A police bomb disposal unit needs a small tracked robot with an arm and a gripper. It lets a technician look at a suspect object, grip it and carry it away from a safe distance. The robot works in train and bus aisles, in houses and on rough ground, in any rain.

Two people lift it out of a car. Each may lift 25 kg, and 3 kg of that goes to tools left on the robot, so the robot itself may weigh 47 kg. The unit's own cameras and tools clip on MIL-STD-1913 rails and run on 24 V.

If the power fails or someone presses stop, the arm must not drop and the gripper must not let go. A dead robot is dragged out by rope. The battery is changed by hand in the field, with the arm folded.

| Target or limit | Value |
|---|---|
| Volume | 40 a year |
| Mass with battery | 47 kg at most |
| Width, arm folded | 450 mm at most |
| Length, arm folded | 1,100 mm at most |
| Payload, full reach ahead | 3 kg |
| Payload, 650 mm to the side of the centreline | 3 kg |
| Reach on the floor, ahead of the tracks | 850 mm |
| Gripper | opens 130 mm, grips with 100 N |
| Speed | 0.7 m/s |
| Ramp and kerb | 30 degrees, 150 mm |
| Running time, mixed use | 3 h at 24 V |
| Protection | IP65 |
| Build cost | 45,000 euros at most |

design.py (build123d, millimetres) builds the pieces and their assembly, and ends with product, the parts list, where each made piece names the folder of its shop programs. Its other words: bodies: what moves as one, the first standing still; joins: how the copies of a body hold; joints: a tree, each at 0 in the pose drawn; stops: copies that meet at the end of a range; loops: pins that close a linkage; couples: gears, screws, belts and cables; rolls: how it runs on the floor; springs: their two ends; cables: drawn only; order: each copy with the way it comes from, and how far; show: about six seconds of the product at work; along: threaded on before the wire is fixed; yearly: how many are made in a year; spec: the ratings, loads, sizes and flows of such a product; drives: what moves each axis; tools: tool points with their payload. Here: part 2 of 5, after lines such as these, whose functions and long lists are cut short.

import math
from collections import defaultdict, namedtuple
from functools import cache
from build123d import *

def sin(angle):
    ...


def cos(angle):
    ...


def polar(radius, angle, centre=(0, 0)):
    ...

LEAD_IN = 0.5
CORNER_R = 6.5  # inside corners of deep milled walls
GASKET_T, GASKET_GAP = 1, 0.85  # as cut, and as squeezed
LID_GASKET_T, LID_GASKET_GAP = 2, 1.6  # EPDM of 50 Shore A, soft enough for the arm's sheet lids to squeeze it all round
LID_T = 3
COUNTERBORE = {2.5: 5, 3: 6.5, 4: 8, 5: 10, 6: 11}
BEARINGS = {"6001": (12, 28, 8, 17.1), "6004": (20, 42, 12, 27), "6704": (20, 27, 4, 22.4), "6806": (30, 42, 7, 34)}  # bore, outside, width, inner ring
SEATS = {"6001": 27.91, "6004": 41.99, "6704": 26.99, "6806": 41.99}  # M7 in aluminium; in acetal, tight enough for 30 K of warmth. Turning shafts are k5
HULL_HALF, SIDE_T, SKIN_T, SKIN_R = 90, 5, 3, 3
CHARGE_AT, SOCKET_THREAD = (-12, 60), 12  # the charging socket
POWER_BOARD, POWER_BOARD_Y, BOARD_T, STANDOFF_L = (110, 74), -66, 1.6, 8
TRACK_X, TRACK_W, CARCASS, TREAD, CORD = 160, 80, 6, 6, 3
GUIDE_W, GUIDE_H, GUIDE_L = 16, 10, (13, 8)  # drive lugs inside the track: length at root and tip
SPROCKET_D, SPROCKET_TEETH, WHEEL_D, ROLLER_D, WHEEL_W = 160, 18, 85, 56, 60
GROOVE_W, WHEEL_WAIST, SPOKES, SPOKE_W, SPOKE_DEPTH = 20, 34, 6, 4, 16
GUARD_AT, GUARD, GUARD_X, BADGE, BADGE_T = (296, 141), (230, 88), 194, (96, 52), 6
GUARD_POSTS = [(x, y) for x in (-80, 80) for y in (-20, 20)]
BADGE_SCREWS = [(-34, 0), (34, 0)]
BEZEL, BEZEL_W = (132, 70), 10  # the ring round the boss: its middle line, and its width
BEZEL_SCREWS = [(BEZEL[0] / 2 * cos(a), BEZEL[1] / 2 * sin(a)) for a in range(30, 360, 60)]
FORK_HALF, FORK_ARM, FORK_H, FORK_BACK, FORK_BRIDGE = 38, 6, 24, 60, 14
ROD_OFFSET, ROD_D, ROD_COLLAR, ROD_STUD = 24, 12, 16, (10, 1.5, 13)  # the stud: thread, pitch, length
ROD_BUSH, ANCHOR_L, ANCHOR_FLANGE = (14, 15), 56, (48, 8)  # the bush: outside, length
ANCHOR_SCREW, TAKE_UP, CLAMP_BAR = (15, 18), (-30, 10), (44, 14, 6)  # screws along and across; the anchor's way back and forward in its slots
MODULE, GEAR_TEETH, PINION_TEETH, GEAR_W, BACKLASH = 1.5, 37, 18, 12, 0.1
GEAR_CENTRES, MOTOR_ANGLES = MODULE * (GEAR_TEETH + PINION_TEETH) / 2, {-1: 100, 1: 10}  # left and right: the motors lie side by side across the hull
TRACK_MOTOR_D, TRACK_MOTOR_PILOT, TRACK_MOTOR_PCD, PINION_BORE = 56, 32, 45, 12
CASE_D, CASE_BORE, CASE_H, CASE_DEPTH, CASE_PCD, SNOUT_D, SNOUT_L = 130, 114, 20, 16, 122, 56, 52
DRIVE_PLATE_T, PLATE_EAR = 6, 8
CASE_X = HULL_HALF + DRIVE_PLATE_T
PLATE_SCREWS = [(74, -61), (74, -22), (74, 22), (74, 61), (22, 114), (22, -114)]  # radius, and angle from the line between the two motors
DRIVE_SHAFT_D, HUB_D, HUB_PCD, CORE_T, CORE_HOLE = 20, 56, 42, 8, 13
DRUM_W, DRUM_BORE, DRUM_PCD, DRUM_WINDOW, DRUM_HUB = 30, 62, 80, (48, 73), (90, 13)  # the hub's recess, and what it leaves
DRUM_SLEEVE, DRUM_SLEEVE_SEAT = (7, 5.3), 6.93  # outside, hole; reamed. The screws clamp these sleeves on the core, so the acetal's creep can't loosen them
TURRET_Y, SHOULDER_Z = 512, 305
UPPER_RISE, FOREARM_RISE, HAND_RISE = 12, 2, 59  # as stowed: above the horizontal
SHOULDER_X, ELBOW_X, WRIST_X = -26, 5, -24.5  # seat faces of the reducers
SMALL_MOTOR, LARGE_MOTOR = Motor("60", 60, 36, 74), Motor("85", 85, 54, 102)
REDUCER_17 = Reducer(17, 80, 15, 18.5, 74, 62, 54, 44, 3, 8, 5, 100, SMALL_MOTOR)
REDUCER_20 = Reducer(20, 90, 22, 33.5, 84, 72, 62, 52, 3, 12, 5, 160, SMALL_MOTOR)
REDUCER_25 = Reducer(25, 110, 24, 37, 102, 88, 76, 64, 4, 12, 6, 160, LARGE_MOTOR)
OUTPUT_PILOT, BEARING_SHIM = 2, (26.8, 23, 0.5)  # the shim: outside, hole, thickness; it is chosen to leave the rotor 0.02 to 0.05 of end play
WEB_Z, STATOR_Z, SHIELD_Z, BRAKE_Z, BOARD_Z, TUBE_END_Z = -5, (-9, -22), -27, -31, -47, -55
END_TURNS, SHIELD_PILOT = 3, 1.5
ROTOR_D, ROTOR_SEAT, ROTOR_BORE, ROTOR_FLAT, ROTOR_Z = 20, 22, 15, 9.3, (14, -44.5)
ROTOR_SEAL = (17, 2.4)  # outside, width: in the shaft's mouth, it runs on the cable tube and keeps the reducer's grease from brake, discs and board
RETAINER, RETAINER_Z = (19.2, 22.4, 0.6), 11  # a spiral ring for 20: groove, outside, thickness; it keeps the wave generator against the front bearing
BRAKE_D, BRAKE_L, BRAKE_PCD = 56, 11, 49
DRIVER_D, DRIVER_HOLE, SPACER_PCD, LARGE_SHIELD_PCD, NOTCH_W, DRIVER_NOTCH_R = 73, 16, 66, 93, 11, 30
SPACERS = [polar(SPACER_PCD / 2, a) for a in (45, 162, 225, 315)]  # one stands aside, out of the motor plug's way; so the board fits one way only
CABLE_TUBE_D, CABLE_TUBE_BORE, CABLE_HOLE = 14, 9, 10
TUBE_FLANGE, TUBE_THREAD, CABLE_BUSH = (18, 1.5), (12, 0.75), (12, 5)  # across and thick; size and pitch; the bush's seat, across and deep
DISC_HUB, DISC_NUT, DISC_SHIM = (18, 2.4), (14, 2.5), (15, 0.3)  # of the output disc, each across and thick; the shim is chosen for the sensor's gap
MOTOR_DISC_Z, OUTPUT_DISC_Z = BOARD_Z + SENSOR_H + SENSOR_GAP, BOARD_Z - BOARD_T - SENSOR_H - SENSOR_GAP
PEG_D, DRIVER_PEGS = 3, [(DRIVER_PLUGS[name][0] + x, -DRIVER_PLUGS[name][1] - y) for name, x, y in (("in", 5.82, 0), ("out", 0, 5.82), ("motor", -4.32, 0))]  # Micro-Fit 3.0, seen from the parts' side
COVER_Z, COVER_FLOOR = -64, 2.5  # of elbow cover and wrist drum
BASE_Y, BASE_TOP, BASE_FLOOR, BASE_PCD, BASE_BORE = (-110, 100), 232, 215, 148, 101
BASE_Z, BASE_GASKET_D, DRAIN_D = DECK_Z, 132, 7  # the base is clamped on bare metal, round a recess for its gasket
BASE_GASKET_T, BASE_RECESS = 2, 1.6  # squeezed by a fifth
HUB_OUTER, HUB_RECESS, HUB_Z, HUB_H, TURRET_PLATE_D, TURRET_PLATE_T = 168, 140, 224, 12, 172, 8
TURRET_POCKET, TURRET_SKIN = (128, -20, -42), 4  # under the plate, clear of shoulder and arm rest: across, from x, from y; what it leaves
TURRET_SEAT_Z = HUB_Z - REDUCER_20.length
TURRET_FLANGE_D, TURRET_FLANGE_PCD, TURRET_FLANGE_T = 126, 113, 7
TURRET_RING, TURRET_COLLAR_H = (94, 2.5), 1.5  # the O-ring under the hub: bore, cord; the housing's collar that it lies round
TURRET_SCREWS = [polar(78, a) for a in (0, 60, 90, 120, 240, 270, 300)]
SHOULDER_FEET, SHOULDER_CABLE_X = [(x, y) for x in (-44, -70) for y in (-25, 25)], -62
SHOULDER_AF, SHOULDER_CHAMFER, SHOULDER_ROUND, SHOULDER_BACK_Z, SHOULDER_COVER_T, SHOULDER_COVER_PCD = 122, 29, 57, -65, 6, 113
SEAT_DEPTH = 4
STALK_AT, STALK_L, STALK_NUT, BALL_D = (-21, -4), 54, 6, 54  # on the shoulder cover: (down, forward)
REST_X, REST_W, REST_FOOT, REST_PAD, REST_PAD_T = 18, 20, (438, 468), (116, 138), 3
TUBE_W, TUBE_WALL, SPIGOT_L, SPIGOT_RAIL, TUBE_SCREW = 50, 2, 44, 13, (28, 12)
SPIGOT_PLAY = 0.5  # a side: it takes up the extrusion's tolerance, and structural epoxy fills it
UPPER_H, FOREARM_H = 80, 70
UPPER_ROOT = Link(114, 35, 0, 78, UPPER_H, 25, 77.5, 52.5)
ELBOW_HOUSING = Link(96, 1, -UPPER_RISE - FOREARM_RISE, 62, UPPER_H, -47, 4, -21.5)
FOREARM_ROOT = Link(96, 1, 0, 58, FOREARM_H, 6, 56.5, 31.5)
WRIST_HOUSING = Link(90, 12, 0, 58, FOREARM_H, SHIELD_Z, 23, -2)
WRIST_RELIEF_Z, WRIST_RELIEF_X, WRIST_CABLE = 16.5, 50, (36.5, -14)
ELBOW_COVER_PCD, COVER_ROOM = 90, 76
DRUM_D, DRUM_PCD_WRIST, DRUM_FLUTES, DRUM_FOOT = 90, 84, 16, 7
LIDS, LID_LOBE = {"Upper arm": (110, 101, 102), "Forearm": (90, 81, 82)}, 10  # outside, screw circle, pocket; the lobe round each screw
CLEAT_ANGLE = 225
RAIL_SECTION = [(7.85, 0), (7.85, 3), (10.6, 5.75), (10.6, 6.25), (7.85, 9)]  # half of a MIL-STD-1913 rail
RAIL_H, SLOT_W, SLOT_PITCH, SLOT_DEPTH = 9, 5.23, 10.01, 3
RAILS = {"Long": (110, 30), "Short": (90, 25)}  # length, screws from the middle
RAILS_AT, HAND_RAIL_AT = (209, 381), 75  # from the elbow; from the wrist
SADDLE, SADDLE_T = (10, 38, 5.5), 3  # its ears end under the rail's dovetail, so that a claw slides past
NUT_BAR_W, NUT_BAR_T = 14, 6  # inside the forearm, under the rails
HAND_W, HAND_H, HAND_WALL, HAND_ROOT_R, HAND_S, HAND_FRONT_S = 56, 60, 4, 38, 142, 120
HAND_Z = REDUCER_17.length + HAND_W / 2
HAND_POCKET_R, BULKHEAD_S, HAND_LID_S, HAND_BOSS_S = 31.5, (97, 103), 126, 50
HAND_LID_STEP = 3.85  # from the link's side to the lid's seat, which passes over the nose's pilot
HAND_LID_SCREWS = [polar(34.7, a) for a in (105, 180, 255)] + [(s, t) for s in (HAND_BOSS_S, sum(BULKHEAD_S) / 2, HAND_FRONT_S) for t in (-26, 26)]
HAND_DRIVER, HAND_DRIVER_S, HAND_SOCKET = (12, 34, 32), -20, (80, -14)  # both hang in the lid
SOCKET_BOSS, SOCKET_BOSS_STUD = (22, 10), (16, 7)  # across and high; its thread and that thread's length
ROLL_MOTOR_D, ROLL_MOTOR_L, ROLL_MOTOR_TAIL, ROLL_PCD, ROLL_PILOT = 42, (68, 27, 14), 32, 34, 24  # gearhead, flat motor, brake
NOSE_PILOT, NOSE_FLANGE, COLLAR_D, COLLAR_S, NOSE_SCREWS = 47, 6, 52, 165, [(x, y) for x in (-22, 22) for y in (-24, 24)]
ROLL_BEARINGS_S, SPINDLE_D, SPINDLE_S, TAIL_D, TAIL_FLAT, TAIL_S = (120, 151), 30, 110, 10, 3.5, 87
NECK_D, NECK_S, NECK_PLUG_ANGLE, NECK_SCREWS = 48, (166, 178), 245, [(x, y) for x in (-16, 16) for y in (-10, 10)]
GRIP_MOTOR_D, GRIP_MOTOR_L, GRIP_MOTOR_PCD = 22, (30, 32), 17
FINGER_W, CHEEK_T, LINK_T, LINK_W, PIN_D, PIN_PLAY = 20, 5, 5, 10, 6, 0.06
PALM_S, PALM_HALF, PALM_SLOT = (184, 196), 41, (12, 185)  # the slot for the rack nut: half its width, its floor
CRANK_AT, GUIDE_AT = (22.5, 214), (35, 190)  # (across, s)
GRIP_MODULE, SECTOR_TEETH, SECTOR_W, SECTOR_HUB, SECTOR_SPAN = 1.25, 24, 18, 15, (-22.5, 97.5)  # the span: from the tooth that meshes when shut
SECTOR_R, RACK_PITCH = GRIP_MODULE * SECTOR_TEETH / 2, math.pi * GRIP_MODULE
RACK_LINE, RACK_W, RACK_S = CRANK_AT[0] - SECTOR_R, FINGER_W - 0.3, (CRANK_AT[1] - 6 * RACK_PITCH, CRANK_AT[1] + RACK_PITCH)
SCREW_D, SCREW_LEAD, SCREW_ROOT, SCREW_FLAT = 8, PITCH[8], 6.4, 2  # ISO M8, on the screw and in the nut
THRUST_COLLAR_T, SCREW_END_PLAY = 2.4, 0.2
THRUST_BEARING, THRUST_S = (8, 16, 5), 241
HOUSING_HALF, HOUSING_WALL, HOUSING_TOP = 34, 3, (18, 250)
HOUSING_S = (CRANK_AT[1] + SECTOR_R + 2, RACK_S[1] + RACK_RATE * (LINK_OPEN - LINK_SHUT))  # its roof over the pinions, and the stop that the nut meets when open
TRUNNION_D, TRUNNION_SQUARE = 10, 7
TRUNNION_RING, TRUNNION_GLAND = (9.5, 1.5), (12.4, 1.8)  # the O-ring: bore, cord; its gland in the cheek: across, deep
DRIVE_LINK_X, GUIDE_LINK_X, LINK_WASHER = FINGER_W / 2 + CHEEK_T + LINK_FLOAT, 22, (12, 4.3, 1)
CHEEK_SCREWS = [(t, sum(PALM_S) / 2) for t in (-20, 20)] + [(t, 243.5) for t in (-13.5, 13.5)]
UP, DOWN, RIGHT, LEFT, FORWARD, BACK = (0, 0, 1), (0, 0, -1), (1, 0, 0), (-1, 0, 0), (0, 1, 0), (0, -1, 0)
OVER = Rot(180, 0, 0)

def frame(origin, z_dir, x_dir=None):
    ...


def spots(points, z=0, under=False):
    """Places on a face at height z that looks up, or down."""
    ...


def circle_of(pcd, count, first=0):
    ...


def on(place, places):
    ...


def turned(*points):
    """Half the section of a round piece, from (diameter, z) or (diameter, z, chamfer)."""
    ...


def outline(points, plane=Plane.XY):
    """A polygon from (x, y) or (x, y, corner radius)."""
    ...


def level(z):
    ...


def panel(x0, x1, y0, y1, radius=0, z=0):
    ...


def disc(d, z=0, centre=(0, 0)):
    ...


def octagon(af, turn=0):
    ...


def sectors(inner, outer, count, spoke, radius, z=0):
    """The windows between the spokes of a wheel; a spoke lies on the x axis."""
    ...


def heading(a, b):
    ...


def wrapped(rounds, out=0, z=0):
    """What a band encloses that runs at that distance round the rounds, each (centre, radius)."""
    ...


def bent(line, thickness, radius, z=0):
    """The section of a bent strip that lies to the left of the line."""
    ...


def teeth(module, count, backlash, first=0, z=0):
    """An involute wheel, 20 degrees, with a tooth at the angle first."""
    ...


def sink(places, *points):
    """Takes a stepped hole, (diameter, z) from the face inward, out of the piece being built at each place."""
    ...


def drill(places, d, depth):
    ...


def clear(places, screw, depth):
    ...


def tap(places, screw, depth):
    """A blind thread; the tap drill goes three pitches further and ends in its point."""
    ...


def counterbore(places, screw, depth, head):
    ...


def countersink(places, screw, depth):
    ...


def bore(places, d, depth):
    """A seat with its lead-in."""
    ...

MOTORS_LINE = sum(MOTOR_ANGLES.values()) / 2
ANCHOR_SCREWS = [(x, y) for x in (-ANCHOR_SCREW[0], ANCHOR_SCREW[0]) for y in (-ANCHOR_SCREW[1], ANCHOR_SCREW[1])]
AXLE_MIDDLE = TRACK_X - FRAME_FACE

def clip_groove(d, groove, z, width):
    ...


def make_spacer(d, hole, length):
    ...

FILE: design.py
@cache
def make_rod_anchor():
    """x runs along the rods, y toward the track frame; each rod has a bush at both ends."""
    half, (high, thick), end = ANCHOR_L / 2, ANCHOR_FLANGE, -ROD_OFFSET - FORK_H / 2
    with BuildPart() as piece:
        extrude(outline([(-half, end, 1), (half, end, 1), (half, AXLE_MIDDLE), (-half, AXLE_MIDDLE)]), FORK_H / 2, both=True)
        extrude(panel(-half, half, AXLE_MIDDLE - thick, AXLE_MIDDLE), high / 2, both=True)
        extrude(panel(6 - half, half - 6, -14, 14, CORNER_R), FORK_H / 2, both=True, mode=Mode.SUBTRACT)
        bore([frame((way * half, y, 0), (way, 0, 0)) for way in (-1, 1) for y in (-ROD_OFFSET, ROD_OFFSET)], ROD_BUSH[0], half)
        clear([frame((x, AXLE_MIDDLE, z), FORWARD) for x, z in ANCHOR_SCREWS], 6, thick)
    return piece.part


@cache
def make_clamp_bar():
    """The threads for two of the anchor's screws, behind a slot of the frame."""
    long, wide, thick = CLAMP_BAR
    with BuildPart() as piece:
        extrude(panel(-long / 2, long / 2, -wide / 2, wide / 2, 3), thick)
        drill(spots([(-ANCHOR_SCREW[0], 0), (ANCHOR_SCREW[0], 0)], thick), 6, thick)
    return piece.part


@cache
def make_side_guard():
    with BuildPart() as piece:
        with BuildSketch():
            Ellipse(GUARD[0] / 2, GUARD[1] / 2)
        extrude(amount=SKIN_T)
        clear(spots(GUARD_POSTS, SKIN_T), 5, SKIN_T)
        drill(spots(BADGE_SCREWS + BEZEL_SCREWS, SKIN_T), 3, SKIN_T)
    return piece.part


@cache
def make_guard_bezel():
    with BuildPart() as piece:
        with BuildSketch():
            Ellipse((BEZEL[0] + BEZEL_W) / 2, (BEZEL[1] + BEZEL_W) / 2)
            Ellipse((BEZEL[0] - BEZEL_W) / 2, (BEZEL[1] - BEZEL_W) / 2, mode=Mode.SUBTRACT)
        extrude(amount=SKIN_T)
        clear(spots(BEZEL_SCREWS, SKIN_T), 3, SKIN_T)
    return piece.part


@cache
def make_side_boss():
    with BuildPart() as piece:
        with BuildSketch():
            Ellipse(BADGE[0] / 2, BADGE[1] / 2)
        extrude(amount=BADGE_T)
        with BuildSketch(level(BADGE_T)):
            Ellipse(BADGE[0] / 2 - 4, BADGE[1] / 2 - 4)
        extrude(amount=-3, mode=Mode.SUBTRACT)
        clear(spots(BADGE_SCREWS, BADGE_T), 3, BADGE_T)
    return piece.part


# ------------------------------------------------------------------ final drive: z runs outward from the gear case's joint face
TRACK_MOTOR_SCREWS = [polar(TRACK_MOTOR_PCD / 2, a, (GEAR_CENTRES, 0)) for a in (45, 135, 225, 315)]
PLATE_HOLES = [polar(r, a + MOTORS_LINE - MOTOR_ANGLES[1]) for r, a in PLATE_SCREWS]  # x points at the plate's own motor, y at the other
CASE_SCREWS, CASE_DOWELS = circle_of(CASE_PCD, 6, 30), circle_of(CASE_PCD, 2, 120)
DOWEL_TIGHT, DOWEL_FREE = 3.98, 4.03  # reamed for 4 m6
DRIVE_BEARINGS_Z = (CASE_DEPTH, CASE_DEPTH + 16)
GEAR_Z = CASE_DEPTH - GEAR_W - 1
CORE_Z = TRACK_X - CORE_T / 2 - CASE_X


@cache
def make_drive_plate():
    """It carries one motor, and shuts the hull's side over the tail of the other."""
    rounds = [((0, 0), CASE_D / 2)] + [(p, PLATE_EAR) for p in PLATE_HOLES[:4]]
    with BuildPart() as piece:
        extrude(wrapped(rounds), -DRIVE_PLATE_T)
        bore(spots([(GEAR_CENTRES, 0)], -DRIVE_PLATE_T, under=True), TRACK_MOTOR_PILOT, DRIVE_PLATE_T)
        countersink(spots(TRACK_MOTOR_SCREWS), 4, DRIVE_PLATE_T)
        countersink(spots(PLATE_HOLES), 5, DRIVE_PLATE_T)
        drill(spots(CASE_SCREWS), 4, DRIVE_PLATE_T)
        drill(spots(CASE_DOWELS), DOWEL_TIGHT, DRIVE_PLATE_T)
    return piece.part


@cache
def make_gear_case():
    seat, width = SEATS["6004"], BEARINGS["6004"][2]
    with BuildPart() as piece:
        revolve(turned((CASE_BORE, 0, LEAD_IN), (CASE_D, 0), (CASE_D, CASE_H, LEAD_IN), (SNOUT_D, CASE_H), (SNOUT_D, SNOUT_L, 1), (seat, SNOUT_L, LEAD_IN),
                       (seat, DRIVE_BEARINGS_Z[1]), (round(seat) - 5, DRIVE_BEARINGS_Z[1]), (round(seat) - 5, CASE_DEPTH + width), (seat, CASE_DEPTH + width),
                       (seat, CASE_DEPTH, LEAD_IN), (CASE_BORE, CASE_DEPTH)), Axis.Z)
        clear(spots(CASE_SCREWS, CASE_H), 4, CASE_H)
        drill(spots(CASE_DOWELS, CASE_H), DOWEL_FREE, CASE_H)
    return piece.part


KEY, KEY_Z = (6, 6, 10), GEAR_Z + 3  # DIN 6885 B: wide, high, long
KEY_SEAT = DRIVE_SHAFT_D / 2 - 3.5


@cache
def make_drive_shaft():
    shoulder = DRIVE_BEARINGS_Z[1] + BEARINGS["6004"][2]
    with BuildPart() as piece:
        revolve(turned((0, KEY_Z), (DRIVE_SHAFT_D - 0.02, KEY_Z, LEAD_IN), (DRIVE_SHAFT_D - 0.02, CASE_DEPTH - 1), (DRIVE_SHAFT_D, CASE_DEPTH), (DRIVE_SHAFT_D, shoulder),
                       (26, shoulder, LEAD_IN), (26, CORE_Z - 7), (HUB_D, CORE_Z - 7, LEAD_IN), (HUB_D, CORE_Z),
                       (DRIVE_SHAFT_D - 0.03, CORE_Z), (DRIVE_SHAFT_D - 0.03, CORE_Z + CORE_T, 1), (0, CORE_Z + CORE_T)), Axis.Z)
        with BuildSketch(Plane.YZ.offset(KEY_SEAT)):
            with Locations((0, KEY_Z)):
                SlotCenterToCenter(2 * KEY[2], KEY[0], rotation=90)
        extrude(amount=KEY[1], mode=Mode.SUBTRACT)
        tap([Pos(0, 0, KEY_Z) * OVER], 6, 16)
        drill(spots(circle_of(HUB_PCD, 6, 30), CORE_Z), 5, 7)
    return piece.part


@cache
def make_bearing_spacer():
    """It carries the end screw's pull from inner ring to inner ring, past the balls."""
    return make_spacer(26, DRIVE_SHAFT_D + 0.1, DRIVE_BEARINGS_Z[1] - DRIVE_BEARINGS_Z[0] - BEARINGS["6004"][2])


GEAR_KEYWAY, PINION_KEYWAY = (6, DRIVE_SHAFT_D / 2 + 2.8), (4, PINION_BORE / 2 + 1.8)  # DIN 6885: wide, from the axis


@cache
def make_drive_gear():
    with BuildPart() as piece:
        extrude(teeth(MODULE, GEAR_TEETH, BACKLASH, z=GEAR_Z), GEAR_W)
        extrude(disc(26, GEAR_Z + GEAR_W), 1)
        drill([Pos(0, 0, GEAR_Z) * OVER], 30, KEY_Z - GEAR_Z - 0.2)
        bore([Pos(0, 0, CASE_DEPTH)], DRIVE_SHAFT_D, CASE_DEPTH)
        extrude(panel(0, GEAR_KEYWAY[1], -GEAR_KEYWAY[0] / 2, GEAR_KEYWAY[0] / 2), CASE_DEPTH, mode=Mode.SUBTRACT)
    return piece.part


@cache
def make_drive_pinion():
    with BuildPart() as piece:
        extrude(teeth(MODULE, PINION_TEETH, BACKLASH), GEAR_W)
        bore([OVER], PINION_BORE, GEAR_W)
        extrude(panel(0, PINION_KEYWAY[1], -PINION_KEYWAY[0] / 2, PINION_KEYWAY[0] / 2), GEAR_W, mode=Mode.SUBTRACT)
    return piece.part


@cache
def make_sprocket_core():
    tip, root = SPROCKET_D / 2 + 1, SPROCKET_D / 2 - GUIDE_H - 1.5
    gap = [polar(tip, -6.2), (*polar(root, -4.2), 3.5), (*polar(root, 4.2), 3.5), polar(tip, 6.2)]
    with BuildPart() as piece:
        with BuildSketch():
            Circle(SPROCKET_D / 2)
            with PolarLocations(0, SPROCKET_TEETH):
                add(outline(gap), mode=Mode.SUBTRACT)
        extrude(amount=CORE_T)
        extrude(sectors(DRUM_WINDOW[0], root - 7, SPOKES, 10, 4.5), CORE_T, mode=Mode.SUBTRACT)
        bore([OVER], DRIVE_SHAFT_D, CORE_T)
        clear(spots(circle_of(HUB_PCD, 6, 30), CORE_T), 5, CORE_T)
        drill(spots(circle_of(DRUM_PCD, 6), CORE_T), 5, CORE_T)
        drill(spots(circle_of(DRUM_PCD, 6, 30), CORE_T), CORE_HOLE, CORE_T)
    return piece.part


@cache
def make_sprocket_drum():
    relief = (GROOVE_W - CORE_T) / 2
    with BuildPart() as piece:
        extrude(disc(SPROCKET_D, relief), DRUM_W - relief)
        extrude(disc(2 * DRUM_WINDOW[0] - 2), relief)
        drill([Pos(0, 0, DRUM_W)], DRUM_BORE, DRUM_W)
        extrude(sectors(*DRUM_WINDOW, SPOKES, 7, CORNER_R), DRUM_W, mode=Mode.SUBTRACT)
        drill([Pos(0, 0, DRUM_W)], DRUM_HUB[0], DRUM_W - DRUM_HUB[1])
        drill(spots(circle_of(DRUM_PCD, 3), DRUM_HUB[1]), DRUM_SLEEVE_SEAT, DRUM_HUB[1])
    return piece.part


# ------------------------------------------------------------------ joint modules
def ring_screws(reducer, z=0):
    return spots(circle_of(reducer.pcd, reducer.count, 180 / reducer.count), z)


def output_screws(reducer):
    return spots(circle_of(reducer.output_pcd, reducer.count, 180 / reducer.count), reducer.length + reducer.floor)


def shield_screws(motor, z):
    return spots(SPACERS if motor is SMALL_MOTOR else circle_of(LARGE_SHIELD_PCD, 4, 45), z, under=True)


def sink_motor_seats(reducer, top, back, room):
    """What a housing holds for its joint: reducer seat, front bearing, stator, and the room for brake and board."""
    motor, seat = reducer.motor, SEATS["6704"]
    behind = [(room, SHIELD_Z), (room, back, LEAD_IN), (room + 2, back)] if room else [(motor.stator + 2, SHIELD_Z)]
    revolve(turned((0, top), (reducer.d + 2, top), (reducer.d, top, LEAD_IN), (reducer.d, 0), (round(seat) - 2, 0), (round(seat) - 2, -1), (seat, -1), (seat, WEB_Z, 0.3),
                   (motor.stator - 4, WEB_Z), (motor.stator - 4, STATOR_Z[0]), (motor.stator, STATOR_Z[0]), (motor.stator, SHIELD_Z, LEAD_IN), *behind,
                   (behind[-1][0], back - 1), (0, back - 1)), Axis.Z, mode=Mode.SUBTRACT)
    tap(ring_screws(reducer), reducer.screw, 2 * reducer.screw + 3)
    tap(shield_screws(motor, SHIELD_Z), 2.5 if motor is SMALL_MOTOR else 3, 7.5)


def add_output_floor(reducer):
    """What a link holds for the reducer that turns it: pilot, cable tube's seat and screw holes."""
    face = reducer.length
    revolve(turned((0, face), (reducer.bore - 0.04, face), (reducer.bore - 0.04, face - OUTPUT_PILOT, LEAD_IN), (0, face - OUTPUT_PILOT)), Axis.Z)
    bore([Pos(0, 0, face - OUTPUT_PILOT) * OVER], CABLE_TUBE_D + 0.1, reducer.floor + OUTPUT_PILOT)
    clear(output_screws(reducer), reducer.screw, reducer.floor)


FLATS_Z = ((2, ROTOR_Z[0]), (ROTOR_Z[1], BRAKE_Z - 0.5))


@cache
def make_rotor_shaft():
    rear, (mouth, deep) = SHIELD_Z + SHIELD_PILOT, ROTOR_SEAL
    with BuildPart() as piece:
        revolve(turned((ROTOR_BORE, ROTOR_Z[0] - deep), (mouth, ROTOR_Z[0] - deep), (mouth, ROTOR_Z[0], 0.3),
                       (ROTOR_D, ROTOR_Z[0], LEAD_IN), *clip_groove(ROTOR_D, RETAINER[0], RETAINER_Z, RETAINER[2] + 0.1)[::-1],
                       (ROTOR_D, WEB_Z), (ROTOR_SEAT, WEB_Z), (ROTOR_SEAT, WEB_Z - 1), (25, WEB_Z - 1),
                       (25, STATOR_Z[0]), (ROTOR_SEAT - 0.04, STATOR_Z[0]), (ROTOR_SEAT - 0.04, rear, 0.3), (ROTOR_D, rear), (ROTOR_D, ROTOR_Z[1], LEAD_IN),
                       (ROTOR_BORE, ROTOR_Z[1])), Axis.Z)
        for z0, z1 in FLATS_Z:  # they drive the wave generator, and the brake with the encoder's disc
            extrude(panel(-ROTOR_D, ROTOR_D, ROTOR_FLAT, ROTOR_D, z=z0), z1 - z0, mode=Mode.SUBTRACT)
    return piece.part


def notches(radius, z):
    """Two ways for cables, open to the rim."""
    with BuildSketch(level(z)) as shape:
        with PolarLocations(radius + 20, 2):
            SlotOverall(40, NOTCH_W)
    return shape.sketch


@cache
def make_end_shield(motor):
    """The rear bearing bears on a shim in it, and takes the wave generator's thrust toward the brake; the front bearing takes it the other way."""
    seat, width, top = BEARINGS["6704"][1] + 0.02, BEARINGS["6704"][2] + BEARING_SHIM[2], SHIELD_Z + SHIELD_PILOT
    with BuildPart() as piece:
        revolve(turned((seat, top, 0.3), (motor.stator - 0.03, top, LEAD_IN), (motor.stator - 0.03, SHIELD_Z), (motor.shield, SHIELD_Z), (motor.shield, BRAKE_Z),
                       (round(seat) - 2, BRAKE_Z), (round(seat) - 2, top - width), (seat, top - width)), Axis.Z)
        extrude(notches(motor.stator / 2 - 6, BRAKE_Z), top - BRAKE_Z, mode=Mode.SUBTRACT)
        clear(shield_screws(motor, BRAKE_Z), 2.5 if motor is SMALL_MOTOR else 3, top - BRAKE_Z)
        drill(spots(circle_of(BRAKE_PCD, 3, 90) + (SPACERS if motor is LARGE_MOTOR else []), top), 2.5, top - BRAKE_Z)
    return piece.part


TUBE_SHOULDER_Z = OUTPUT_DISC_Z + DISC_SHIM[1]
TUBE_THREAD_Z = TUBE_SHOULDER_Z - 1.5


@cache
def make_cable_tube(reducer):
    """Its flange stops on the link's pilot; a nut clamps the output disc on the shoulder at its other end."""
    (flange, thick), (seat, deep), thread = TUBE_FLANGE, CABLE_BUSH, TUBE_THREAD[0]
    pilot, top = reducer.length - OUTPUT_PILOT, reducer.length + reducer.floor
    with BuildPart() as piece:
        revolve(turned((CABLE_TUBE_BORE, TUBE_END_Z, LEAD_IN), (thread, TUBE_END_Z, LEAD_IN), (thread, TUBE_SHOULDER_Z), (CABLE_TUBE_D - 0.6, TUBE_SHOULDER_Z),
                       (CABLE_TUBE_D, TUBE_SHOULDER_Z + 1), (CABLE_TUBE_D, pilot - thick), (flange, pilot - thick), (flange, pilot), (CABLE_TUBE_D, pilot),
                       (CABLE_TUBE_D, top, 0.3), (seat, top), (seat, top - deep), (CABLE_TUBE_BORE, top - deep)), Axis.Z)
    return piece.part


@cache
def make_driver_board():
    with BuildPart() as piece:
        extrude(disc(DRIVER_D), BOARD_T)
        drill([Pos(0, 0, BOARD_T)], DRIVER_HOLE, BOARD_T)
        extrude(notches(DRIVER_NOTCH_R, 0), BOARD_T, mode=Mode.SUBTRACT)
        drill(spots([(x, -y) for x, y in SPACERS], BOARD_T), 2.7, BOARD_T)
        drill(spots(DRIVER_PEGS, BOARD_T), PEG_D, BOARD_T)
    return piece.part


# ------------------------------------------------------------------ turret
@cache
def make_turret_base():
    with BuildPart() as piece:
        extrude(panel(-HULL_HALF, HULL_HALF, *BASE_Y, 6, BASE_Z), BASE_TOP - BASE_Z)
        drill([Pos(0, 0, BASE_TOP)], HUB_OUTER + 2, BASE_TOP - BASE_FLOOR)
        bore([Pos(0, 0, BASE_FLOOR)], BASE_BORE, BASE_FLOOR - BASE_Z)
        drill([Pos(0, 0, BASE_Z) * OVER], BASE_GASKET_D + 4, BASE_RECESS)
        drill([frame((0, BASE_Y[1], BASE_FLOOR + DRAIN_D / 2 + 0.1), FORWARD)], DRAIN_D, BASE_Y[1] - HUB_OUTER / 2)  # rain runs out of the well
        with BuildSketch(level(BASE_Z)) as pockets:
            add(panel(4 - HULL_HALF, HULL_HALF - 4, BASE_Y[0] + 4, BASE_Y[1] - 4))
            Circle(HUB_OUTER / 2 + 5, mode=Mode.SUBTRACT)
            add(panel(-40, 40, 0, BASE_Y[1]), mode=Mode.SUBTRACT)
            fillet(pockets.vertices(), CORNER_R)
        extrude(amount=BASE_TOP - BASE_Z - 4, mode=Mode.SUBTRACT)
        clear(spots(circle_of(BASE_PCD, 8, 22.5), BASE_FLOOR), 6, BASE_FLOOR - BASE_Z)
        drill(spots(circle_of(TURRET_FLANGE_PCD, 6), BASE_FLOOR), 5, BASE_FLOOR - BASE_Z)
    return piece.part


def make_turret_gasket():
    return make_spacer(BASE_GASKET_D, BASE_BORE + 5, BASE_GASKET_T)


@cache
def make_turret_housing():
    flange = BASE_FLOOR - TURRET_SEAT_Z
    top = flange + TURRET_FLANGE_T
    collar = top + TURRET_COLLAR_H
    with BuildPart() as piece:
        revolve(turned((0, collar), (TURRET_RING[0], collar, 0.3), (TURRET_RING[0], top), (TURRET_FLANGE_D, top, LEAD_IN), (TURRET_FLANGE_D, flange), (BASE_BORE - 0.2, flange),
                       (BASE_BORE - 0.2, -14, 1), (COVER_ROOM, -14), (COVER_ROOM, SHIELD_Z, LEAD_IN), (0, SHIELD_Z)), Axis.Z)
        sink_motor_seats(REDUCER_20, collar, SHIELD_Z, None)
        countersink(spots(circle_of(TURRET_FLANGE_PCD, 6), top), 5, TURRET_FLANGE_T)
    return piece.part


@cache
def make_turret_hub():
    face, floor, top = REDUCER_20.length, REDUCER_20.length + REDUCER_20.floor, REDUCER_20.length + HUB_H
    with BuildPart() as piece:
        revolve(turned((0, face), (HUB_OUTER, face, LEAD_IN), (HUB_OUTER, top), (HUB_RECESS, top, LEAD_IN), (HUB_RECESS, floor), (0, floor)), Axis.Z)
        add_output_floor(REDUCER_20)
        drill(spots(TURRET_SCREWS, top), 5, HUB_H)
    return piece.part


REST_SCREWS = [(REST_X, y - TURRET_Y) for y in (REST_FOOT[0] + 11, REST_FOOT[1] - 7)]


@cache
def make_turret_plate():
    with BuildPart() as piece:
        revolve(turned((0, -1.5), (HUB_RECESS - 0.06, -1.5, LEAD_IN), (HUB_RECESS - 0.06, 0), (TURRET_PLATE_D, 0), (TURRET_PLATE_D, TURRET_PLATE_T, 1), (0, TURRET_PLATE_T)), Axis.Z)
        with BuildSketch(level(-1.5)) as pocket:
            across, x, y = TURRET_POCKET
            Circle(across / 2)
            add(panel(x, across, y, across), mode=Mode.INTERSECT)
            fillet(pocket.vertices(), CORNER_R)
        extrude(amount=TURRET_PLATE_T + 1.5 - TURRET_SKIN, mode=Mode.SUBTRACT)
        with BuildSketch(level(-1.5)):  # the cables' way from the middle to the shoulder
            with Locations((SHOULDER_CABLE_X / 2 + 1, 0)):
                SlotOverall(22 - SHOULDER_CABLE_X, 16)
        extrude(amount=7, mode=Mode.SUBTRACT)
        with BuildSketch():
            with Locations((SHOULDER_CABLE_X + 5, 0)):
                SlotOverall(24, 14)
        extrude(amount=TURRET_PLATE_T, mode=Mode.SUBTRACT)
        counterbore(spots(TURRET_SCREWS, TURRET_PLATE_T), 5, TURRET_PLATE_T, 5)
        countersink(spots(SHOULDER_FEET, under=True), 6, TURRET_PLATE_T)
        drill(spots(SHOULDER_FEET, under=True, z=-1.5), 17, 1.5)
        drill(spots(REST_SCREWS, TURRET_PLATE_T), 4, TURRET_PLATE_T + 1.5)
    return piece.part


TURRET_TOP = HUB_Z + HUB_H + TURRET_PLATE_T


def under_upper_arm(along, below):
    return polar(UPPER_H / 2 + below, 270 - UPPER_RISE, polar(along, 180 - UPPER_RISE, (TURRET_Y, SHOULDER_Z)))


REST_LINE = [under_upper_arm(REST_PAD[1], REST_PAD_T + SKIN_T), under_upper_arm(REST_PAD[0] - 3, REST_PAD_T + SKIN_T), (REST_FOOT[0], TURRET_TOP), (REST_FOOT[1], TURRET_TOP)]


@cache
def make_arm_rest():
    with BuildPart() as piece:
        extrude(bent(REST_LINE, SKIN_T, SKIN_R), REST_W / 2, both=True)
        clear([frame((TURRET_Y + y, TURRET_TOP + SKIN_T, 0), FORWARD) for _, y in REST_SCREWS], 4, SKIN_T)
    return piece.part


@cache
def make_pad(length, width, thickness):
    with BuildPart() as piece:
        extrude(panel(0, length, -width / 2, width / 2, 2), thickness)
    return piece.part


# ------------------------------------------------------------------ shoulder: x points down, y forward
SHOULDER_SOCKET = frame((6, -SHOULDER_AF / 2, -34), BACK)
SHOULDER_PLUG = frame((*polar((SHOULDER_AF - SHOULDER_CHAMFER) * cos(45), -45), -52), (1, -1, 0))  # on the lower rear facet; the arm is tried for leaks through it

def shoulder_outline(z):
    half, flat = SHOULDER_AF / 2, SHOULDER_AF / 2 - SHOULDER_CHAMFER
    return outline([(half, flat, 2), (flat, half, 2), (-half, half, SHOULDER_ROUND), (-half, -half, SHOULDER_ROUND), (flat, -half, 2), (half, -flat, 2)], level(z))


@cache
def make_shoulder_housing():
    foot = lambda x, y: frame((SHOULDER_AF / 2, y, x - SHOULDER_X), RIGHT)
    with BuildPart() as piece:
        extrude(shoulder_outline(SHOULDER_BACK_Z), SEAT_DEPTH - SHOULDER_BACK_Z)
        sink_motor_seats(REDUCER_25, SEAT_DEPTH, SHOULDER_BACK_Z, LARGE_MOTOR.shield + 2)
        tap(spots(circle_of(SHOULDER_COVER_PCD, 8, 22.5), SHOULDER_BACK_Z, under=True), 3, 9)
        tap([foot(x, y) for x, y in SHOULDER_FEET], 6, 9.5)
        drill([foot(SHOULDER_CABLE_X, 0)], CABLE_HOLE + 2, 12)
        drill([SHOULDER_SOCKET], SOCKET_THREAD, 13)
        drill([SHOULDER_PLUG], 4, 15)
    return piece.part


@cache
def make_shoulder_cover():
    with BuildPart() as piece:
        extrude(shoulder_outline(0), -SHOULDER_COVER_T)
        counterbore(spots(circle_of(SHOULDER_COVER_PCD, 8, 22.5), -SHOULDER_COVER_T, under=True), 3, SHOULDER_COVER_T, 2)
        drill(spots([STALK_AT]), SOCKET_THREAD, SHOULDER_COVER_T)
    return piece.part


@cache
def make_shoulder_gasket():
    with BuildPart() as piece:
        extrude(shoulder_outline(0), GASKET_T)
        drill([Pos(0, 0, GASKET_T)], LARGE_MOTOR.shield + 2, GASKET_T)
        clear(spots(circle_of(SHOULDER_COVER_PCD, 8, 22.5), GASKET_T), 3, GASKET_T)
    return piece.part


@cache
def make_camera_stalk():
    """M12 x 1 at both ends; the camera is aimed on the outer thread, and locked by a nut."""
    d, neck = SOCKET_THREAD, STALK_L - STALK_NUT - 3
    with BuildPart() as piece:
        revolve(turned((7, -7), (d, -7, 0.7), (d, -2), (d - 1.6, -2), (d - 1.6, 0), (40, 0), (40, 5), (22, 22), (16, 36), (16, neck),
                       (d - 1.6, neck), (d - 1.6, neck + 2), (d, neck + 2), (d, STALK_L + 9, 0.7), (7, STALK_L + 9)), Axis.Z)
    return piece.part


# ------------------------------------------------------------------ links: x points along the tube
def add_link_end(link):
    """The faceted drum that tapers into its tube, and the forked spigot that goes into the tube."""
    top, neck = link.height / 2, link.neck
    corners = octagon(link.af, link.turn)
    last = min(corners, key=lambda p: heading((neck, top), p) % 360)
    first = max(corners, key=lambda p: heading((neck, -top), p) % 360)
    drum = corners[corners.index(last):corners.index(first) + 1]
    extrude(outline([(*p, link.round) for p in drum] + [(neck, -top), (neck, top)], level(link.z0)), link.z1 - link.z0)
    outer, end = top - TUBE_WALL - SPIGOT_PLAY, neck + SPIGOT_L
    half = [(neck - 1, outer), (end - 2, outer), (end, outer - 1), (end, outer - SPIGOT_RAIL, 1), (neck + 4, outer - SPIGOT_RAIL, CORNER_R)]
    with BuildSketch(level(link.tube_z)) as spigot:
        add(outline(half + [(p[0], -p[1], *p[2:]) for p in half[::-1]]))
        with Locations((neck + CORNER_R, outer), (neck + CORNER_R, -outer)):  # reliefs let the tube butt on the drum
            Circle(CORNER_R, mode=Mode.SUBTRACT)
    extrude(spigot.sketch, TUBE_W / 2 - TUBE_WALL - SPIGOT_PLAY, both=True)
    drill(tube_screws(link, TUBE_WALL + SPIGOT_PLAY), 5, SPIGOT_RAIL)


def tube_screws(link, below=0):
    return [frame((link.neck + TUBE_SCREW[0], way * (link.height / 2 - below), link.tube_z + z), (0, way, 0)) for way in (-1, 1) for z in (-TUBE_SCREW[1], TUBE_SCREW[1])]


def sink_cable_way(link, z, radius, across=0):
    drill([frame((link.neck + 4, across, z), RIGHT)], CABLE_HOLE, link.neck + 4 - radius)


def cleat_place(link):
    angle = CLEAT_ANGLE + link.turn
    return frame((*polar(link.af / 2, angle), link.tube_z), (cos(angle), sin(angle), 0), UP)


def lid_screws(kind, z):
    return spots(circle_of(LIDS[kind][1], 4, 45), z)


def lid_pocket(kind, z=0):
    with BuildSketch(level(z)) as shape:
        Circle(LIDS[kind][2] / 2)
        with Locations(*lid_screws(kind, 0)):
            Circle(LID_LOBE / 2, mode=Mode.SUBTRACT)
        fillet(shape.vertices(), CORNER_R)
    return shape.sketch


def sink_link_root(link, reducer, lid):
    """The root of a link: it lies over the reducer, and has a pocket for screws and cable under a lid."""
    heads = max(reducer.ring + reducer.screw + 1, link.z0 + 1)
    sink([Pos(0, 0, link.z0) * OVER], (reducer.d + 2, 0), (reducer.d + 1, -LEAD_IN), (reducer.d + 1, link.z0 - heads), (reducer.output + 4, link.z0 - heads),
         (reducer.output + 4, link.z0 - reducer.length), (0, link.z0 - reducer.length))
    extrude(lid_pocket(lid, link.z1), reducer.length + reducer.floor - link.z1, mode=Mode.SUBTRACT)
    add_output_floor(reducer)
    tap(lid_screws(lid, link.z1), 3, 7)
    sink_cable_way(link, reducer.length + reducer.floor + 8, LIDS[lid][2] / 2 - 2)


@cache
def make_upper_arm_root():
    with BuildPart() as piece:
        add_link_end(UPPER_ROOT)
        sink_link_root(UPPER_ROOT, REDUCER_25, "Upper arm")
    return piece.part


@cache
def make_forearm_root():
    with BuildPart() as piece:
        add_link_end(FOREARM_ROOT)
        sink_link_root(FOREARM_ROOT, REDUCER_20, "Forearm")
        tap([cleat_place(FOREARM_ROOT)], 3, 6)
    return piece.part


@cache
def make_link_lid(kind):
    with BuildPart() as piece:
        extrude(disc(LIDS[kind][0]), LID_T)
        clear(lid_screws(kind, LID_T), 3, LID_T)
    return piece.part


@cache
def make_link_gasket(kind):
    with BuildPart() as piece:
        extrude(disc(LIDS[kind][0]), LID_GASKET_T)
        extrude(lid_pocket(kind), LID_GASKET_T, mode=Mode.SUBTRACT)
        clear(lid_screws(kind, LID_GASKET_T), 3, LID_GASKET_T)
    return piece.part


ELBOW_COVER_SCREWS = circle_of(ELBOW_COVER_PCD, 8, 22.5 + ELBOW_HOUSING.turn)
ELBOW_CABLE_Z = -36


@cache
def make_elbow_housing():
    with BuildPart() as piece:
        add_link_end(ELBOW_HOUSING)
        sink_motor_seats(REDUCER_20, ELBOW_HOUSING.z1, ELBOW_HOUSING.z0, COVER_ROOM)
        tap(spots(ELBOW_COVER_SCREWS, ELBOW_HOUSING.z0, under=True), 3, 9)
        tap([cleat_place(ELBOW_HOUSING)], 3, 6)
        sink_cable_way(ELBOW_HOUSING, ELBOW_CABLE_Z, COVER_ROOM / 2 - 2, across=-1.5)
    return piece.part


def elbow_outline(z):
    return outline([(*p, ELBOW_HOUSING.round) for p in octagon(ELBOW_HOUSING.af, ELBOW_HOUSING.turn)], level(z))


@cache
def make_elbow_cover():
    rim = ELBOW_HOUSING.z0 - GASKET_GAP
    with BuildPart() as piece:
        extrude(elbow_outline(COVER_Z), rim - COVER_Z)
        drill([Pos(0, 0, rim)], COVER_ROOM, rim - COVER_Z - COVER_FLOOR)
        counterbore(spots(ELBOW_COVER_SCREWS, COVER_Z, under=True), 3, rim - COVER_Z, 4)
    return piece.part


@cache
def make_elbow_gasket():
    with BuildPart() as piece:
        extrude(elbow_outline(0), GASKET_T)
        drill([Pos(0, 0, GASKET_T)], COVER_ROOM, GASKET_T)
        clear(spots(ELBOW_COVER_SCREWS, GASKET_T), 3, GASKET_T)
    return piece.part


WRIST_DRUM_SCREWS = circle_of(DRUM_PCD_WRIST, DRUM_FLUTES, 180 / DRUM_FLUTES)


@cache
def make_wrist_housing():
    with BuildPart() as piece:
        add_link_end(WRIST_HOUSING)
        extrude(panel(-WRIST_HOUSING.af, WRIST_RELIEF_X, -WRIST_HOUSING.af, WRIST_HOUSING.af, z=WRIST_RELIEF_Z), TUBE_W, mode=Mode.SUBTRACT)  # room for the hand
        sink_motor_seats(REDUCER_17, WRIST_RELIEF_Z, SHIELD_Z, None)
        tap(spots(WRIST_DRUM_SCREWS, SHIELD_Z, under=True), 3, 7)
        drill(spots([(WRIST_CABLE[0], 0)], SHIELD_Z, under=True), CABLE_HOLE, WRIST_CABLE[1] - SHIELD_Z + 6)
        sink_cable_way(WRIST_HOUSING, WRIST_CABLE[1], WRIST_CABLE[0])
    return piece.part


@cache
def make_wrist_drum():
    rim, room = SHIELD_Z - GASKET_GAP, SMALL_MOTOR.shield + 0.6
    with BuildPart() as piece:
        revolve(turned((room, rim, LEAD_IN), (DRUM_D, rim), (DRUM_D, COVER_Z, 3), (0, COVER_Z), (0, COVER_Z + COVER_FLOOR), (room, COVER_Z + COVER_FLOOR)), Axis.Z)
        with BuildSketch(level(COVER_Z)):  # the flutes; each ends on a screw
            with PolarLocations(DRUM_PCD_WRIST / 2 + 5, DRUM_FLUTES, 180 / DRUM_FLUTES):
                SlotCenterToCenter(10, COUNTERBORE[3])
        extrude(amount=rim - DRUM_FOOT - COVER_Z, mode=Mode.SUBTRACT)
        clear(spots(WRIST_DRUM_SCREWS, rim), 3, DRUM_FOOT)
    return piece.part


@cache
def make_wrist_gasket():
    with BuildPart() as piece:
        extrude(outline([(*p, WRIST_HOUSING.round) for p in octagon(WRIST_HOUSING.af)]), GASKET_T)
        drill([Pos(0, 0, GASKET_T)], SMALL_MOTOR.shield + 0.6, GASKET_T)
        clear(spots(WRIST_DRUM_SCREWS, GASKET_T), 3, GASKET_T)
    return piece.part


def rail_places(side):
    """Middles of the rails on the forearm's tube: on its outer side, or on top."""
    return [frame((s - FOREARM_ROOT.neck, 0, TUBE_W / 2), UP, RIGHT) if side else frame((s - FOREARM_ROOT.neck, -FOREARM_H / 2, 0), BACK, RIGHT) for s in RAILS_AT]


def rail_screws(kind, z=0):
    return spots([(-RAILS[kind][1], 0), (RAILS[kind][1], 0)], z)


@cache
def make_arm_tube(length, height, rails=False):
    with BuildPart() as piece:
        with BuildSketch(Plane.YZ):
            RectangleRounded(height, TUBE_W, TUBE_WALL)
            Rectangle(height - 2 * TUBE_WALL, TUBE_W - 2 * TUBE_WALL, mode=Mode.SUBTRACT)
        extrude(amount=length)
        clear([frame((x, way * height / 2, z), (0, way, 0)) for x in (TUBE_SCREW[0], length - TUBE_SCREW[0]) for way in (-1, 1) for z in (-TUBE_SCREW[1], TUBE_SCREW[1])], 5, TUBE_WALL)
        if rails:
            clear([screw for rail in rail_places(True) + rail_places(False) for screw in on(rail, rail_screws("Long"))], 4, TUBE_WALL)
    return piece.part


@cache
def make_rail(kind):
    length = RAILS[kind][0]
    with BuildPart() as piece:
        extrude(outline(RAIL_SECTION + [(-y, z) for y, z in RAIL_SECTION[::-1]], Plane.YZ), length / 2, both=True)
        with BuildSketch(level(RAIL_H)):
            with GridLocations(SLOT_PITCH, 0, round(length / SLOT_PITCH) - 1, 1):
                Rectangle(SLOT_W, 30)
        extrude(amount=-SLOT_DEPTH, mode=Mode.SUBTRACT)
        counterbore(rail_screws(kind, RAIL_H), 4, RAIL_H, RAIL_H - 3)
    return piece.part


@cache
def make_rail_nut_bar():
    """The threads for two rails; its origin lies under the first."""
    step, end = RAILS_AT[1] - RAILS_AT[0], RAILS["Long"][1] + 8
    with BuildPart() as piece:
        extrude(panel(-end, step + end, -NUT_BAR_W / 2, NUT_BAR_W / 2, 3), NUT_BAR_T)
        drill(rail_screws("Long", NUT_BAR_T) + on(Pos(step, 0), rail_screws("Long", NUT_BAR_T)), 4, NUT_BAR_T)
    return piece.part


@cache
def make_rail_saddle():
    long, wide, high = SADDLE
    with BuildPart() as piece:
        extrude(panel(-long / 2, long / 2, -wide / 2, wide / 2, 3), high)
        extrude(panel(-long, long, -11, 11, z=SADDLE_T), high, mode=Mode.SUBTRACT)
        clear([Pos(0, 0, SADDLE_T)], 4, SADDLE_T)
    return piece.part


# ------------------------------------------------------------------ hand
# The wrist link is drawn on the pitch axis with x along s; the roll pieces have z along s.
ROLL_IN_HAND = frame((0, 0, HAND_Z), RIGHT, UP)
HAND_RAIL = frame((HAND_RAIL_AT, HAND_H / 2, HAND_Z), FORWARD, RIGHT)
HAND_LID_Z = HAND_Z + HAND_W / 2 - HAND_LID_STEP
HAND_SOCKET_Z = LID_T + GASKET_GAP + SOCKET_BOSS[1]  # the boss's top, from the lid's underside
HAND_DRIVER_SCREWS = [(HAND_DRIVER_S, -11), (HAND_DRIVER_S, 11)]


def hand_outline(end, z):
    with BuildSketch(level(z)) as shape:
        Circle(HAND_ROOT_R)
        add(panel(0, end, -HAND_H / 2, HAND_H / 2))
        fillet(shape.vertices().filter_by(lambda v: 1 < v.X < HAND_ROOT_R), 20)
    return shape.sketch


def hand_pockets(z):
    half = HAND_H / 2 - HAND_WALL
    wall = [(0, half), *[(HAND_BOSS_S + s, half - t, CORNER_R) for s, t in ((-15, 0), (-5, 3.5), (5, 3.5), (15, 0))], (BULKHEAD_S[0], half, CORNER_R)]
    with BuildSketch(level(z)) as shape:
        Circle(HAND_POCKET_R)
        add(outline([(p[0], -p[1], *p[2:]) for p in wall] + wall[::-1]))
        add(panel(BULKHEAD_S[1], HAND_FRONT_S, 4 - half, half - 4, CORNER_R))
    return shape.sketch


@cache
def make_wrist_link():
    left, right = REDUCER_17.length, REDUCER_17.length + HAND_W
    with BuildPart() as piece:
        extrude(hand_outline(HAND_S, left), HAND_W)
        extrude(panel(-HAND_H, HAND_LID_S, -HAND_H, HAND_H, z=HAND_LID_Z), HAND_W, mode=Mode.SUBTRACT)
        extrude(hand_pockets(left + REDUCER_17.floor), right, mode=Mode.SUBTRACT)
        extrude(panel(BULKHEAD_S[0] - 8, BULKHEAD_S[1] + 8, 6, 19.5, z=HAND_LID_Z), -8, mode=Mode.SUBTRACT)  # the cable's way past the bulkhead
        add_output_floor(REDUCER_17)
        tap(spots(HAND_LID_SCREWS, HAND_LID_Z), 3, 7)
        bore([ROLL_IN_HAND * Pos(0, 0, HAND_S)], NOSE_PILOT, HAND_S - HAND_FRONT_S + CORNER_R)
        drill([ROLL_IN_HAND * Pos(0, 0, HAND_S)], ROLL_MOTOR_D, HAND_S - BULKHEAD_S[1])  # room for the slip ring
        tap(on(ROLL_IN_HAND, spots(NOSE_SCREWS, HAND_S)), 4, 10)
        drill([ROLL_IN_HAND * Pos(0, 0, BULKHEAD_S[1])], ROLL_PILOT, BULKHEAD_S[1] - BULKHEAD_S[0])
        clear(on(ROLL_IN_HAND, spots(circle_of(ROLL_PCD, 4), BULKHEAD_S[1])), 3, BULKHEAD_S[1] - BULKHEAD_S[0])
        in_wall, in_bulkhead = on(HAND_RAIL, rail_screws("Short"))
        drill([in_wall], 4, 2 * HAND_WALL)
        tap([in_bulkhead], 4, 6.5)
    return piece.part


@cache
def make_hand_lid():
    with BuildPart() as piece:
        extrude(hand_outline(HAND_LID_S - 0.4, 0), LID_T)
        clear(spots(HAND_LID_SCREWS, LID_T), 3, LID_T)
        clear(spots(HAND_DRIVER_SCREWS, LID_T), 3, LID_T)
        drill(spots([HAND_SOCKET], LID_T), SOCKET_BOSS_STUD[0] + 0.3, LID_T)
    return piece.part


@cache
def make_socket_boss():
    """M16 x 1 through the lid, M12 x 1 inside. It lifts the socket's contacts 13 mm and more off the roll motor, for their wires."""
    (d, high), (stud, length) = SOCKET_BOSS, SOCKET_BOSS_STUD
    with BuildPart() as piece:
        revolve(turned((SOCKET_THREAD, -length), (stud, -length, 0.7), (stud, -2), (stud - 1.4, -2), (stud - 1.4, 0), (d, 0), (d, high, 1), (SOCKET_THREAD, high)), Axis.Z)
    return piece.part


@cache
def make_hand_gasket():
    with BuildPart() as piece:
        extrude(hand_outline(HAND_LID_S - 0.4, 0), LID_GASKET_T)
        extrude(hand_pockets(0), LID_GASKET_T, mode=Mode.SUBTRACT)
        clear(spots(HAND_LID_SCREWS, LID_GASKET_T), 3, LID_GASKET_T)
    return piece.part


@cache
def make_roll_nose():
    seat, width = SEATS["6806"], BEARINGS["6806"][2]
    rear, front, face = ROLL_BEARINGS_S[0], ROLL_BEARINGS_S[1], HAND_S + NOSE_FLANGE
    with BuildPart() as piece:
        revolve(turned((0, rear), (NOSE_PILOT - 0.03, rear, LEAD_IN), (NOSE_PILOT - 0.03, HAND_S), (COLLAR_D, HAND_S), (COLLAR_D, COLLAR_S, 1), (0, COLLAR_S)), Axis.Z)
        extrude(panel(-HAND_W / 2, HAND_W / 2, -HAND_H / 2, HAND_H / 2, 1, HAND_S), NOSE_FLANGE)
        drill([Pos(0, 0, COLLAR_S)], round(seat) - 3, COLLAR_S - rear)
        bore([Pos(0, 0, COLLAR_S)], seat, COLLAR_S - front)
        bore([Pos(0, 0, rear) * OVER], seat, width)
        counterbore(spots(NOSE_SCREWS, face), 4, NOSE_FLANGE, 2)
    return piece.part


NECK_PLUG = frame((*polar(NECK_D / 2, NECK_PLUG_ANGLE), sum(NECK_S) / 2), (*polar(1, NECK_PLUG_ANGLE), 0), UP)


@cache
def make_roll_spindle():
    """Hollow for the gripper's motor; M30 x 1 for the ring nut; the tail's flat drives it."""
    shoulder, rear = ROLL_BEARINGS_S[1] + BEARINGS["6806"][2], ROLL_BEARINGS_S[0]
    floor = NECK_S[1] - sum(GRIP_MOTOR_L) - 2
    with BuildPart() as piece:
        revolve(turned((0, TAIL_S), (TAIL_D - 0.03, TAIL_S, LEAD_IN), (TAIL_D - 0.03, SPINDLE_S), (SPINDLE_D, SPINDLE_S, 0.7), (SPINDLE_D, rear - 1), (SPINDLE_D - 1.6, rear - 1),
                       (SPINDLE_D - 1.6, rear + 1), (SPINDLE_D, rear + 1), (SPINDLE_D, shoulder), (33, shoulder, LEAD_IN), (33, NECK_S[0]), (NECK_D, NECK_S[0], LEAD_IN),
                       (NECK_D, NECK_S[1]), (GRIP_MOTOR_D + 1, NECK_S[1], LEAD_IN), (GRIP_MOTOR_D + 1, floor), (0, floor)), Axis.Z)
        extrude(panel(-TAIL_D, TAIL_D, TAIL_FLAT - 0.02, TAIL_D, z=TAIL_S), SPINDLE_S - 3 - TAIL_S, mode=Mode.SUBTRACT)
        drill(spots([(0, -8.5)], floor), 4.5, floor - SPINDLE_S)  # the motor's lead
        drill(spots(NECK_SCREWS, NECK_S[1]), 4, NECK_S[1] - NECK_S[0])
        drill([NECK_PLUG], 4, NECK_D / 2 - GRIP_MOTOR_D / 2)  # the hand is tried for leaks through it
    return piece.part


# Flat gripper pieces are drawn as (across, s), with z along their pins.
GRIPPER_VIEW = frame((0, 0, 0), RIGHT, FORWARD)
BUSH = (5, 9, 5, 13, 2)  # flanged sintered bush: bore, outside, length, flange across and thick
GRIP_MOTOR_SCREWS, GRIP_MOTOR_HEADS = circle_of(GRIP_MOTOR_PCD, 2, 90), 3


def through_cheeks(points):
    return on(GRIPPER_VIEW, spots(points, FINGER_W / 2))


@cache
def make_palm():
    foot = NECK_S[1]
    with BuildPart() as piece:
        extrude(disc(NECK_D, foot), PALM_S[0] - foot)
        extrude(panel(-FINGER_W / 2, FINGER_W / 2, -PALM_HALF, PALM_HALF, z=PALM_S[0]), PALM_S[1] - PALM_S[0])
        drill([Pos(0, 0, foot) * OVER], 12, 2)  # the motor's pilot
        extrude(panel(-FINGER_W, FINGER_W, -PALM_SLOT[0], PALM_SLOT[0], z=PALM_SLOT[1]), PALM_S[1] - PALM_SLOT[1], mode=Mode.SUBTRACT)
        bore([Pos(0, 0, PALM_SLOT[1])], BUSH[1], PALM_SLOT[1] - foot)
        counterbore(spots(GRIP_MOTOR_SCREWS, PALM_SLOT[1]), 2.5, PALM_SLOT[1] - foot, GRIP_MOTOR_HEADS)
        countersink(spots(NECK_SCREWS, PALM_S[0]), 4, PALM_S[0] - foot)
        drill(through_cheeks(CHEEK_SCREWS[:2]), 4, FINGER_W)
        drill(through_cheeks([GUIDE_AT, (-GUIDE_AT[0], GUIDE_AT[1])]), PIN_D, FINGER_W)
    return piece.part


def both_sides(half):
    return half + [(-p[0], *p[1:]) for p in half[::-1]]


HOUSING_SHOULDER = [(HOUSING_HALF, HOUSING_S[0], 6), (*HOUSING_TOP, 3)]


@cache
def make_gripper_housing():
    """With palm and cheeks it shuts in the greased gearing, and it takes the screw's thrust."""
    inner, (roof, stop) = HOUSING_HALF - HOUSING_WALL, HOUSING_S
    with BuildPart() as piece:
        extrude(outline(both_sides([(HOUSING_HALF, PALM_S[1]), *HOUSING_SHOULDER]), Plane.YZ), FINGER_W / 2, both=True)
        extrude(outline(both_sides([(inner, PALM_S[1]), (inner, roof, CORNER_R), (PALM_SLOT[0], roof, 1), (PALM_SLOT[0], stop, 3.2)]), Plane.YZ), FINGER_W / 2, both=True, mode=Mode.SUBTRACT)
        drill([Pos(0, 0, stop) * OVER], THRUST_BEARING[1] + 0.25, THRUST_S + THRUST_BEARING[2] - stop)
        drill(through_cheeks(CHEEK_SCREWS[2:]), 4, FINGER_W)
    return piece.part


@cache
def make_cheek():
    """Each trunnion leaves through an O-ring, outside its bearing; the drive link shuts the gland."""
    gland, deep = TRUNNION_GLAND
    with BuildPart() as piece:
        extrude(outline(both_sides([(PALM_HALF, PALM_S[0], 3), (PALM_HALF, PALM_S[1], 4), (HOUSING_HALF, 204, 8), *HOUSING_SHOULDER])), CHEEK_T)
        sink(spots(both_sides([CRANK_AT]), CHEEK_T), (gland + 0.6, 0), (gland, -0.3), (gland, -deep), (TRUNNION_D, -deep), (TRUNNION_D, -CHEEK_T), (0, -CHEEK_T))
        drill(spots(both_sides([GUIDE_AT]), CHEEK_T), PIN_D, CHEEK_T)
        countersink(spots(CHEEK_SCREWS, CHEEK_T), 4, CHEEK_T)
    return piece.part


SCREW_ENDS, SCREW_COLLAR = (NECK_S[1] - 8, THRUST_S + 3), THRUST_S - 2.4
SCREW_THREAD = (PALM_SLOT[1] + BUSH[4] + SCREW_END_PLAY + THRUST_COLLAR_T, SCREW_COLLAR - 2.5)


@cache
def make_lead_screw():
    """Right-handed; gripping draws its collar against the thrust bearing, and opening presses its shoulder on the thrust collar."""
    journal, pilot = BUSH[0] - 0.03, THRUST_BEARING[0] - 0.03
    with BuildPart() as piece:
        revolve(turned((0, SCREW_ENDS[0]), (journal, SCREW_ENDS[0], 0.2), (journal, SCREW_THREAD[0]), (SCREW_D, SCREW_THREAD[0], 0.7), (SCREW_D, SCREW_THREAD[1]),
                       (SCREW_ROOT, SCREW_THREAD[1]), (SCREW_ROOT, SCREW_COLLAR), (THRUST_BEARING[1] - 2, SCREW_COLLAR), (THRUST_BEARING[1] - 2, THRUST_S), (pilot, THRUST_S),
                       (pilot, SCREW_ENDS[1], LEAD_IN), (0, SCREW_ENDS[1])), Axis.Z)
        extrude(panel(-BUSH[0], BUSH[0], SCREW_FLAT - 0.02, BUSH[0], z=SCREW_ENDS[0]), 10, mode=Mode.SUBTRACT)  # the flat that the motor drives
    return piece.part


def make_thrust_collar():
    """It turns with the screw, and spreads the opening thrust over the bush's flange: 12 MPa at 1400 N."""
    return make_spacer(BUSH[3], BUSH[0], THRUST_COLLAR_T)


@cache
def make_rack_nut(toothed=True):
    """The cheeks keep it from turning, and the two pinions press on it alike."""
    root, tip = RACK_LINE - 1.25 * GRIP_MODULE, RACK_LINE + GRIP_MODULE
    half = lambda t: RACK_PITCH / 4 + (RACK_LINE - t) * math.tan(math.radians(20))
    middles = [RACK_S[0] + RACK_PITCH * (i + 0.5) for i in range(round((RACK_S[1] - RACK_S[0]) / RACK_PITCH))]
    flanks = [(t, s + way * half(t)) for s in middles for t, way in ((root, -1), (tip, -1), (tip, 1), (root, 1))]
    rack = [(root, RACK_S[0]), *flanks, (root, RACK_S[1])] if toothed else [(tip, s) for s in RACK_S]
    with BuildPart() as piece:
        extrude(outline(both_sides(rack), Plane.YZ), RACK_W / 2, both=True)
        drill([Pos(0, 0, RACK_S[1])], SCREW_D, RACK_S[1] - RACK_S[0])
    return piece.part


TRUNNION_END = DRIVE_LINK_X + LINK_T - 0.2
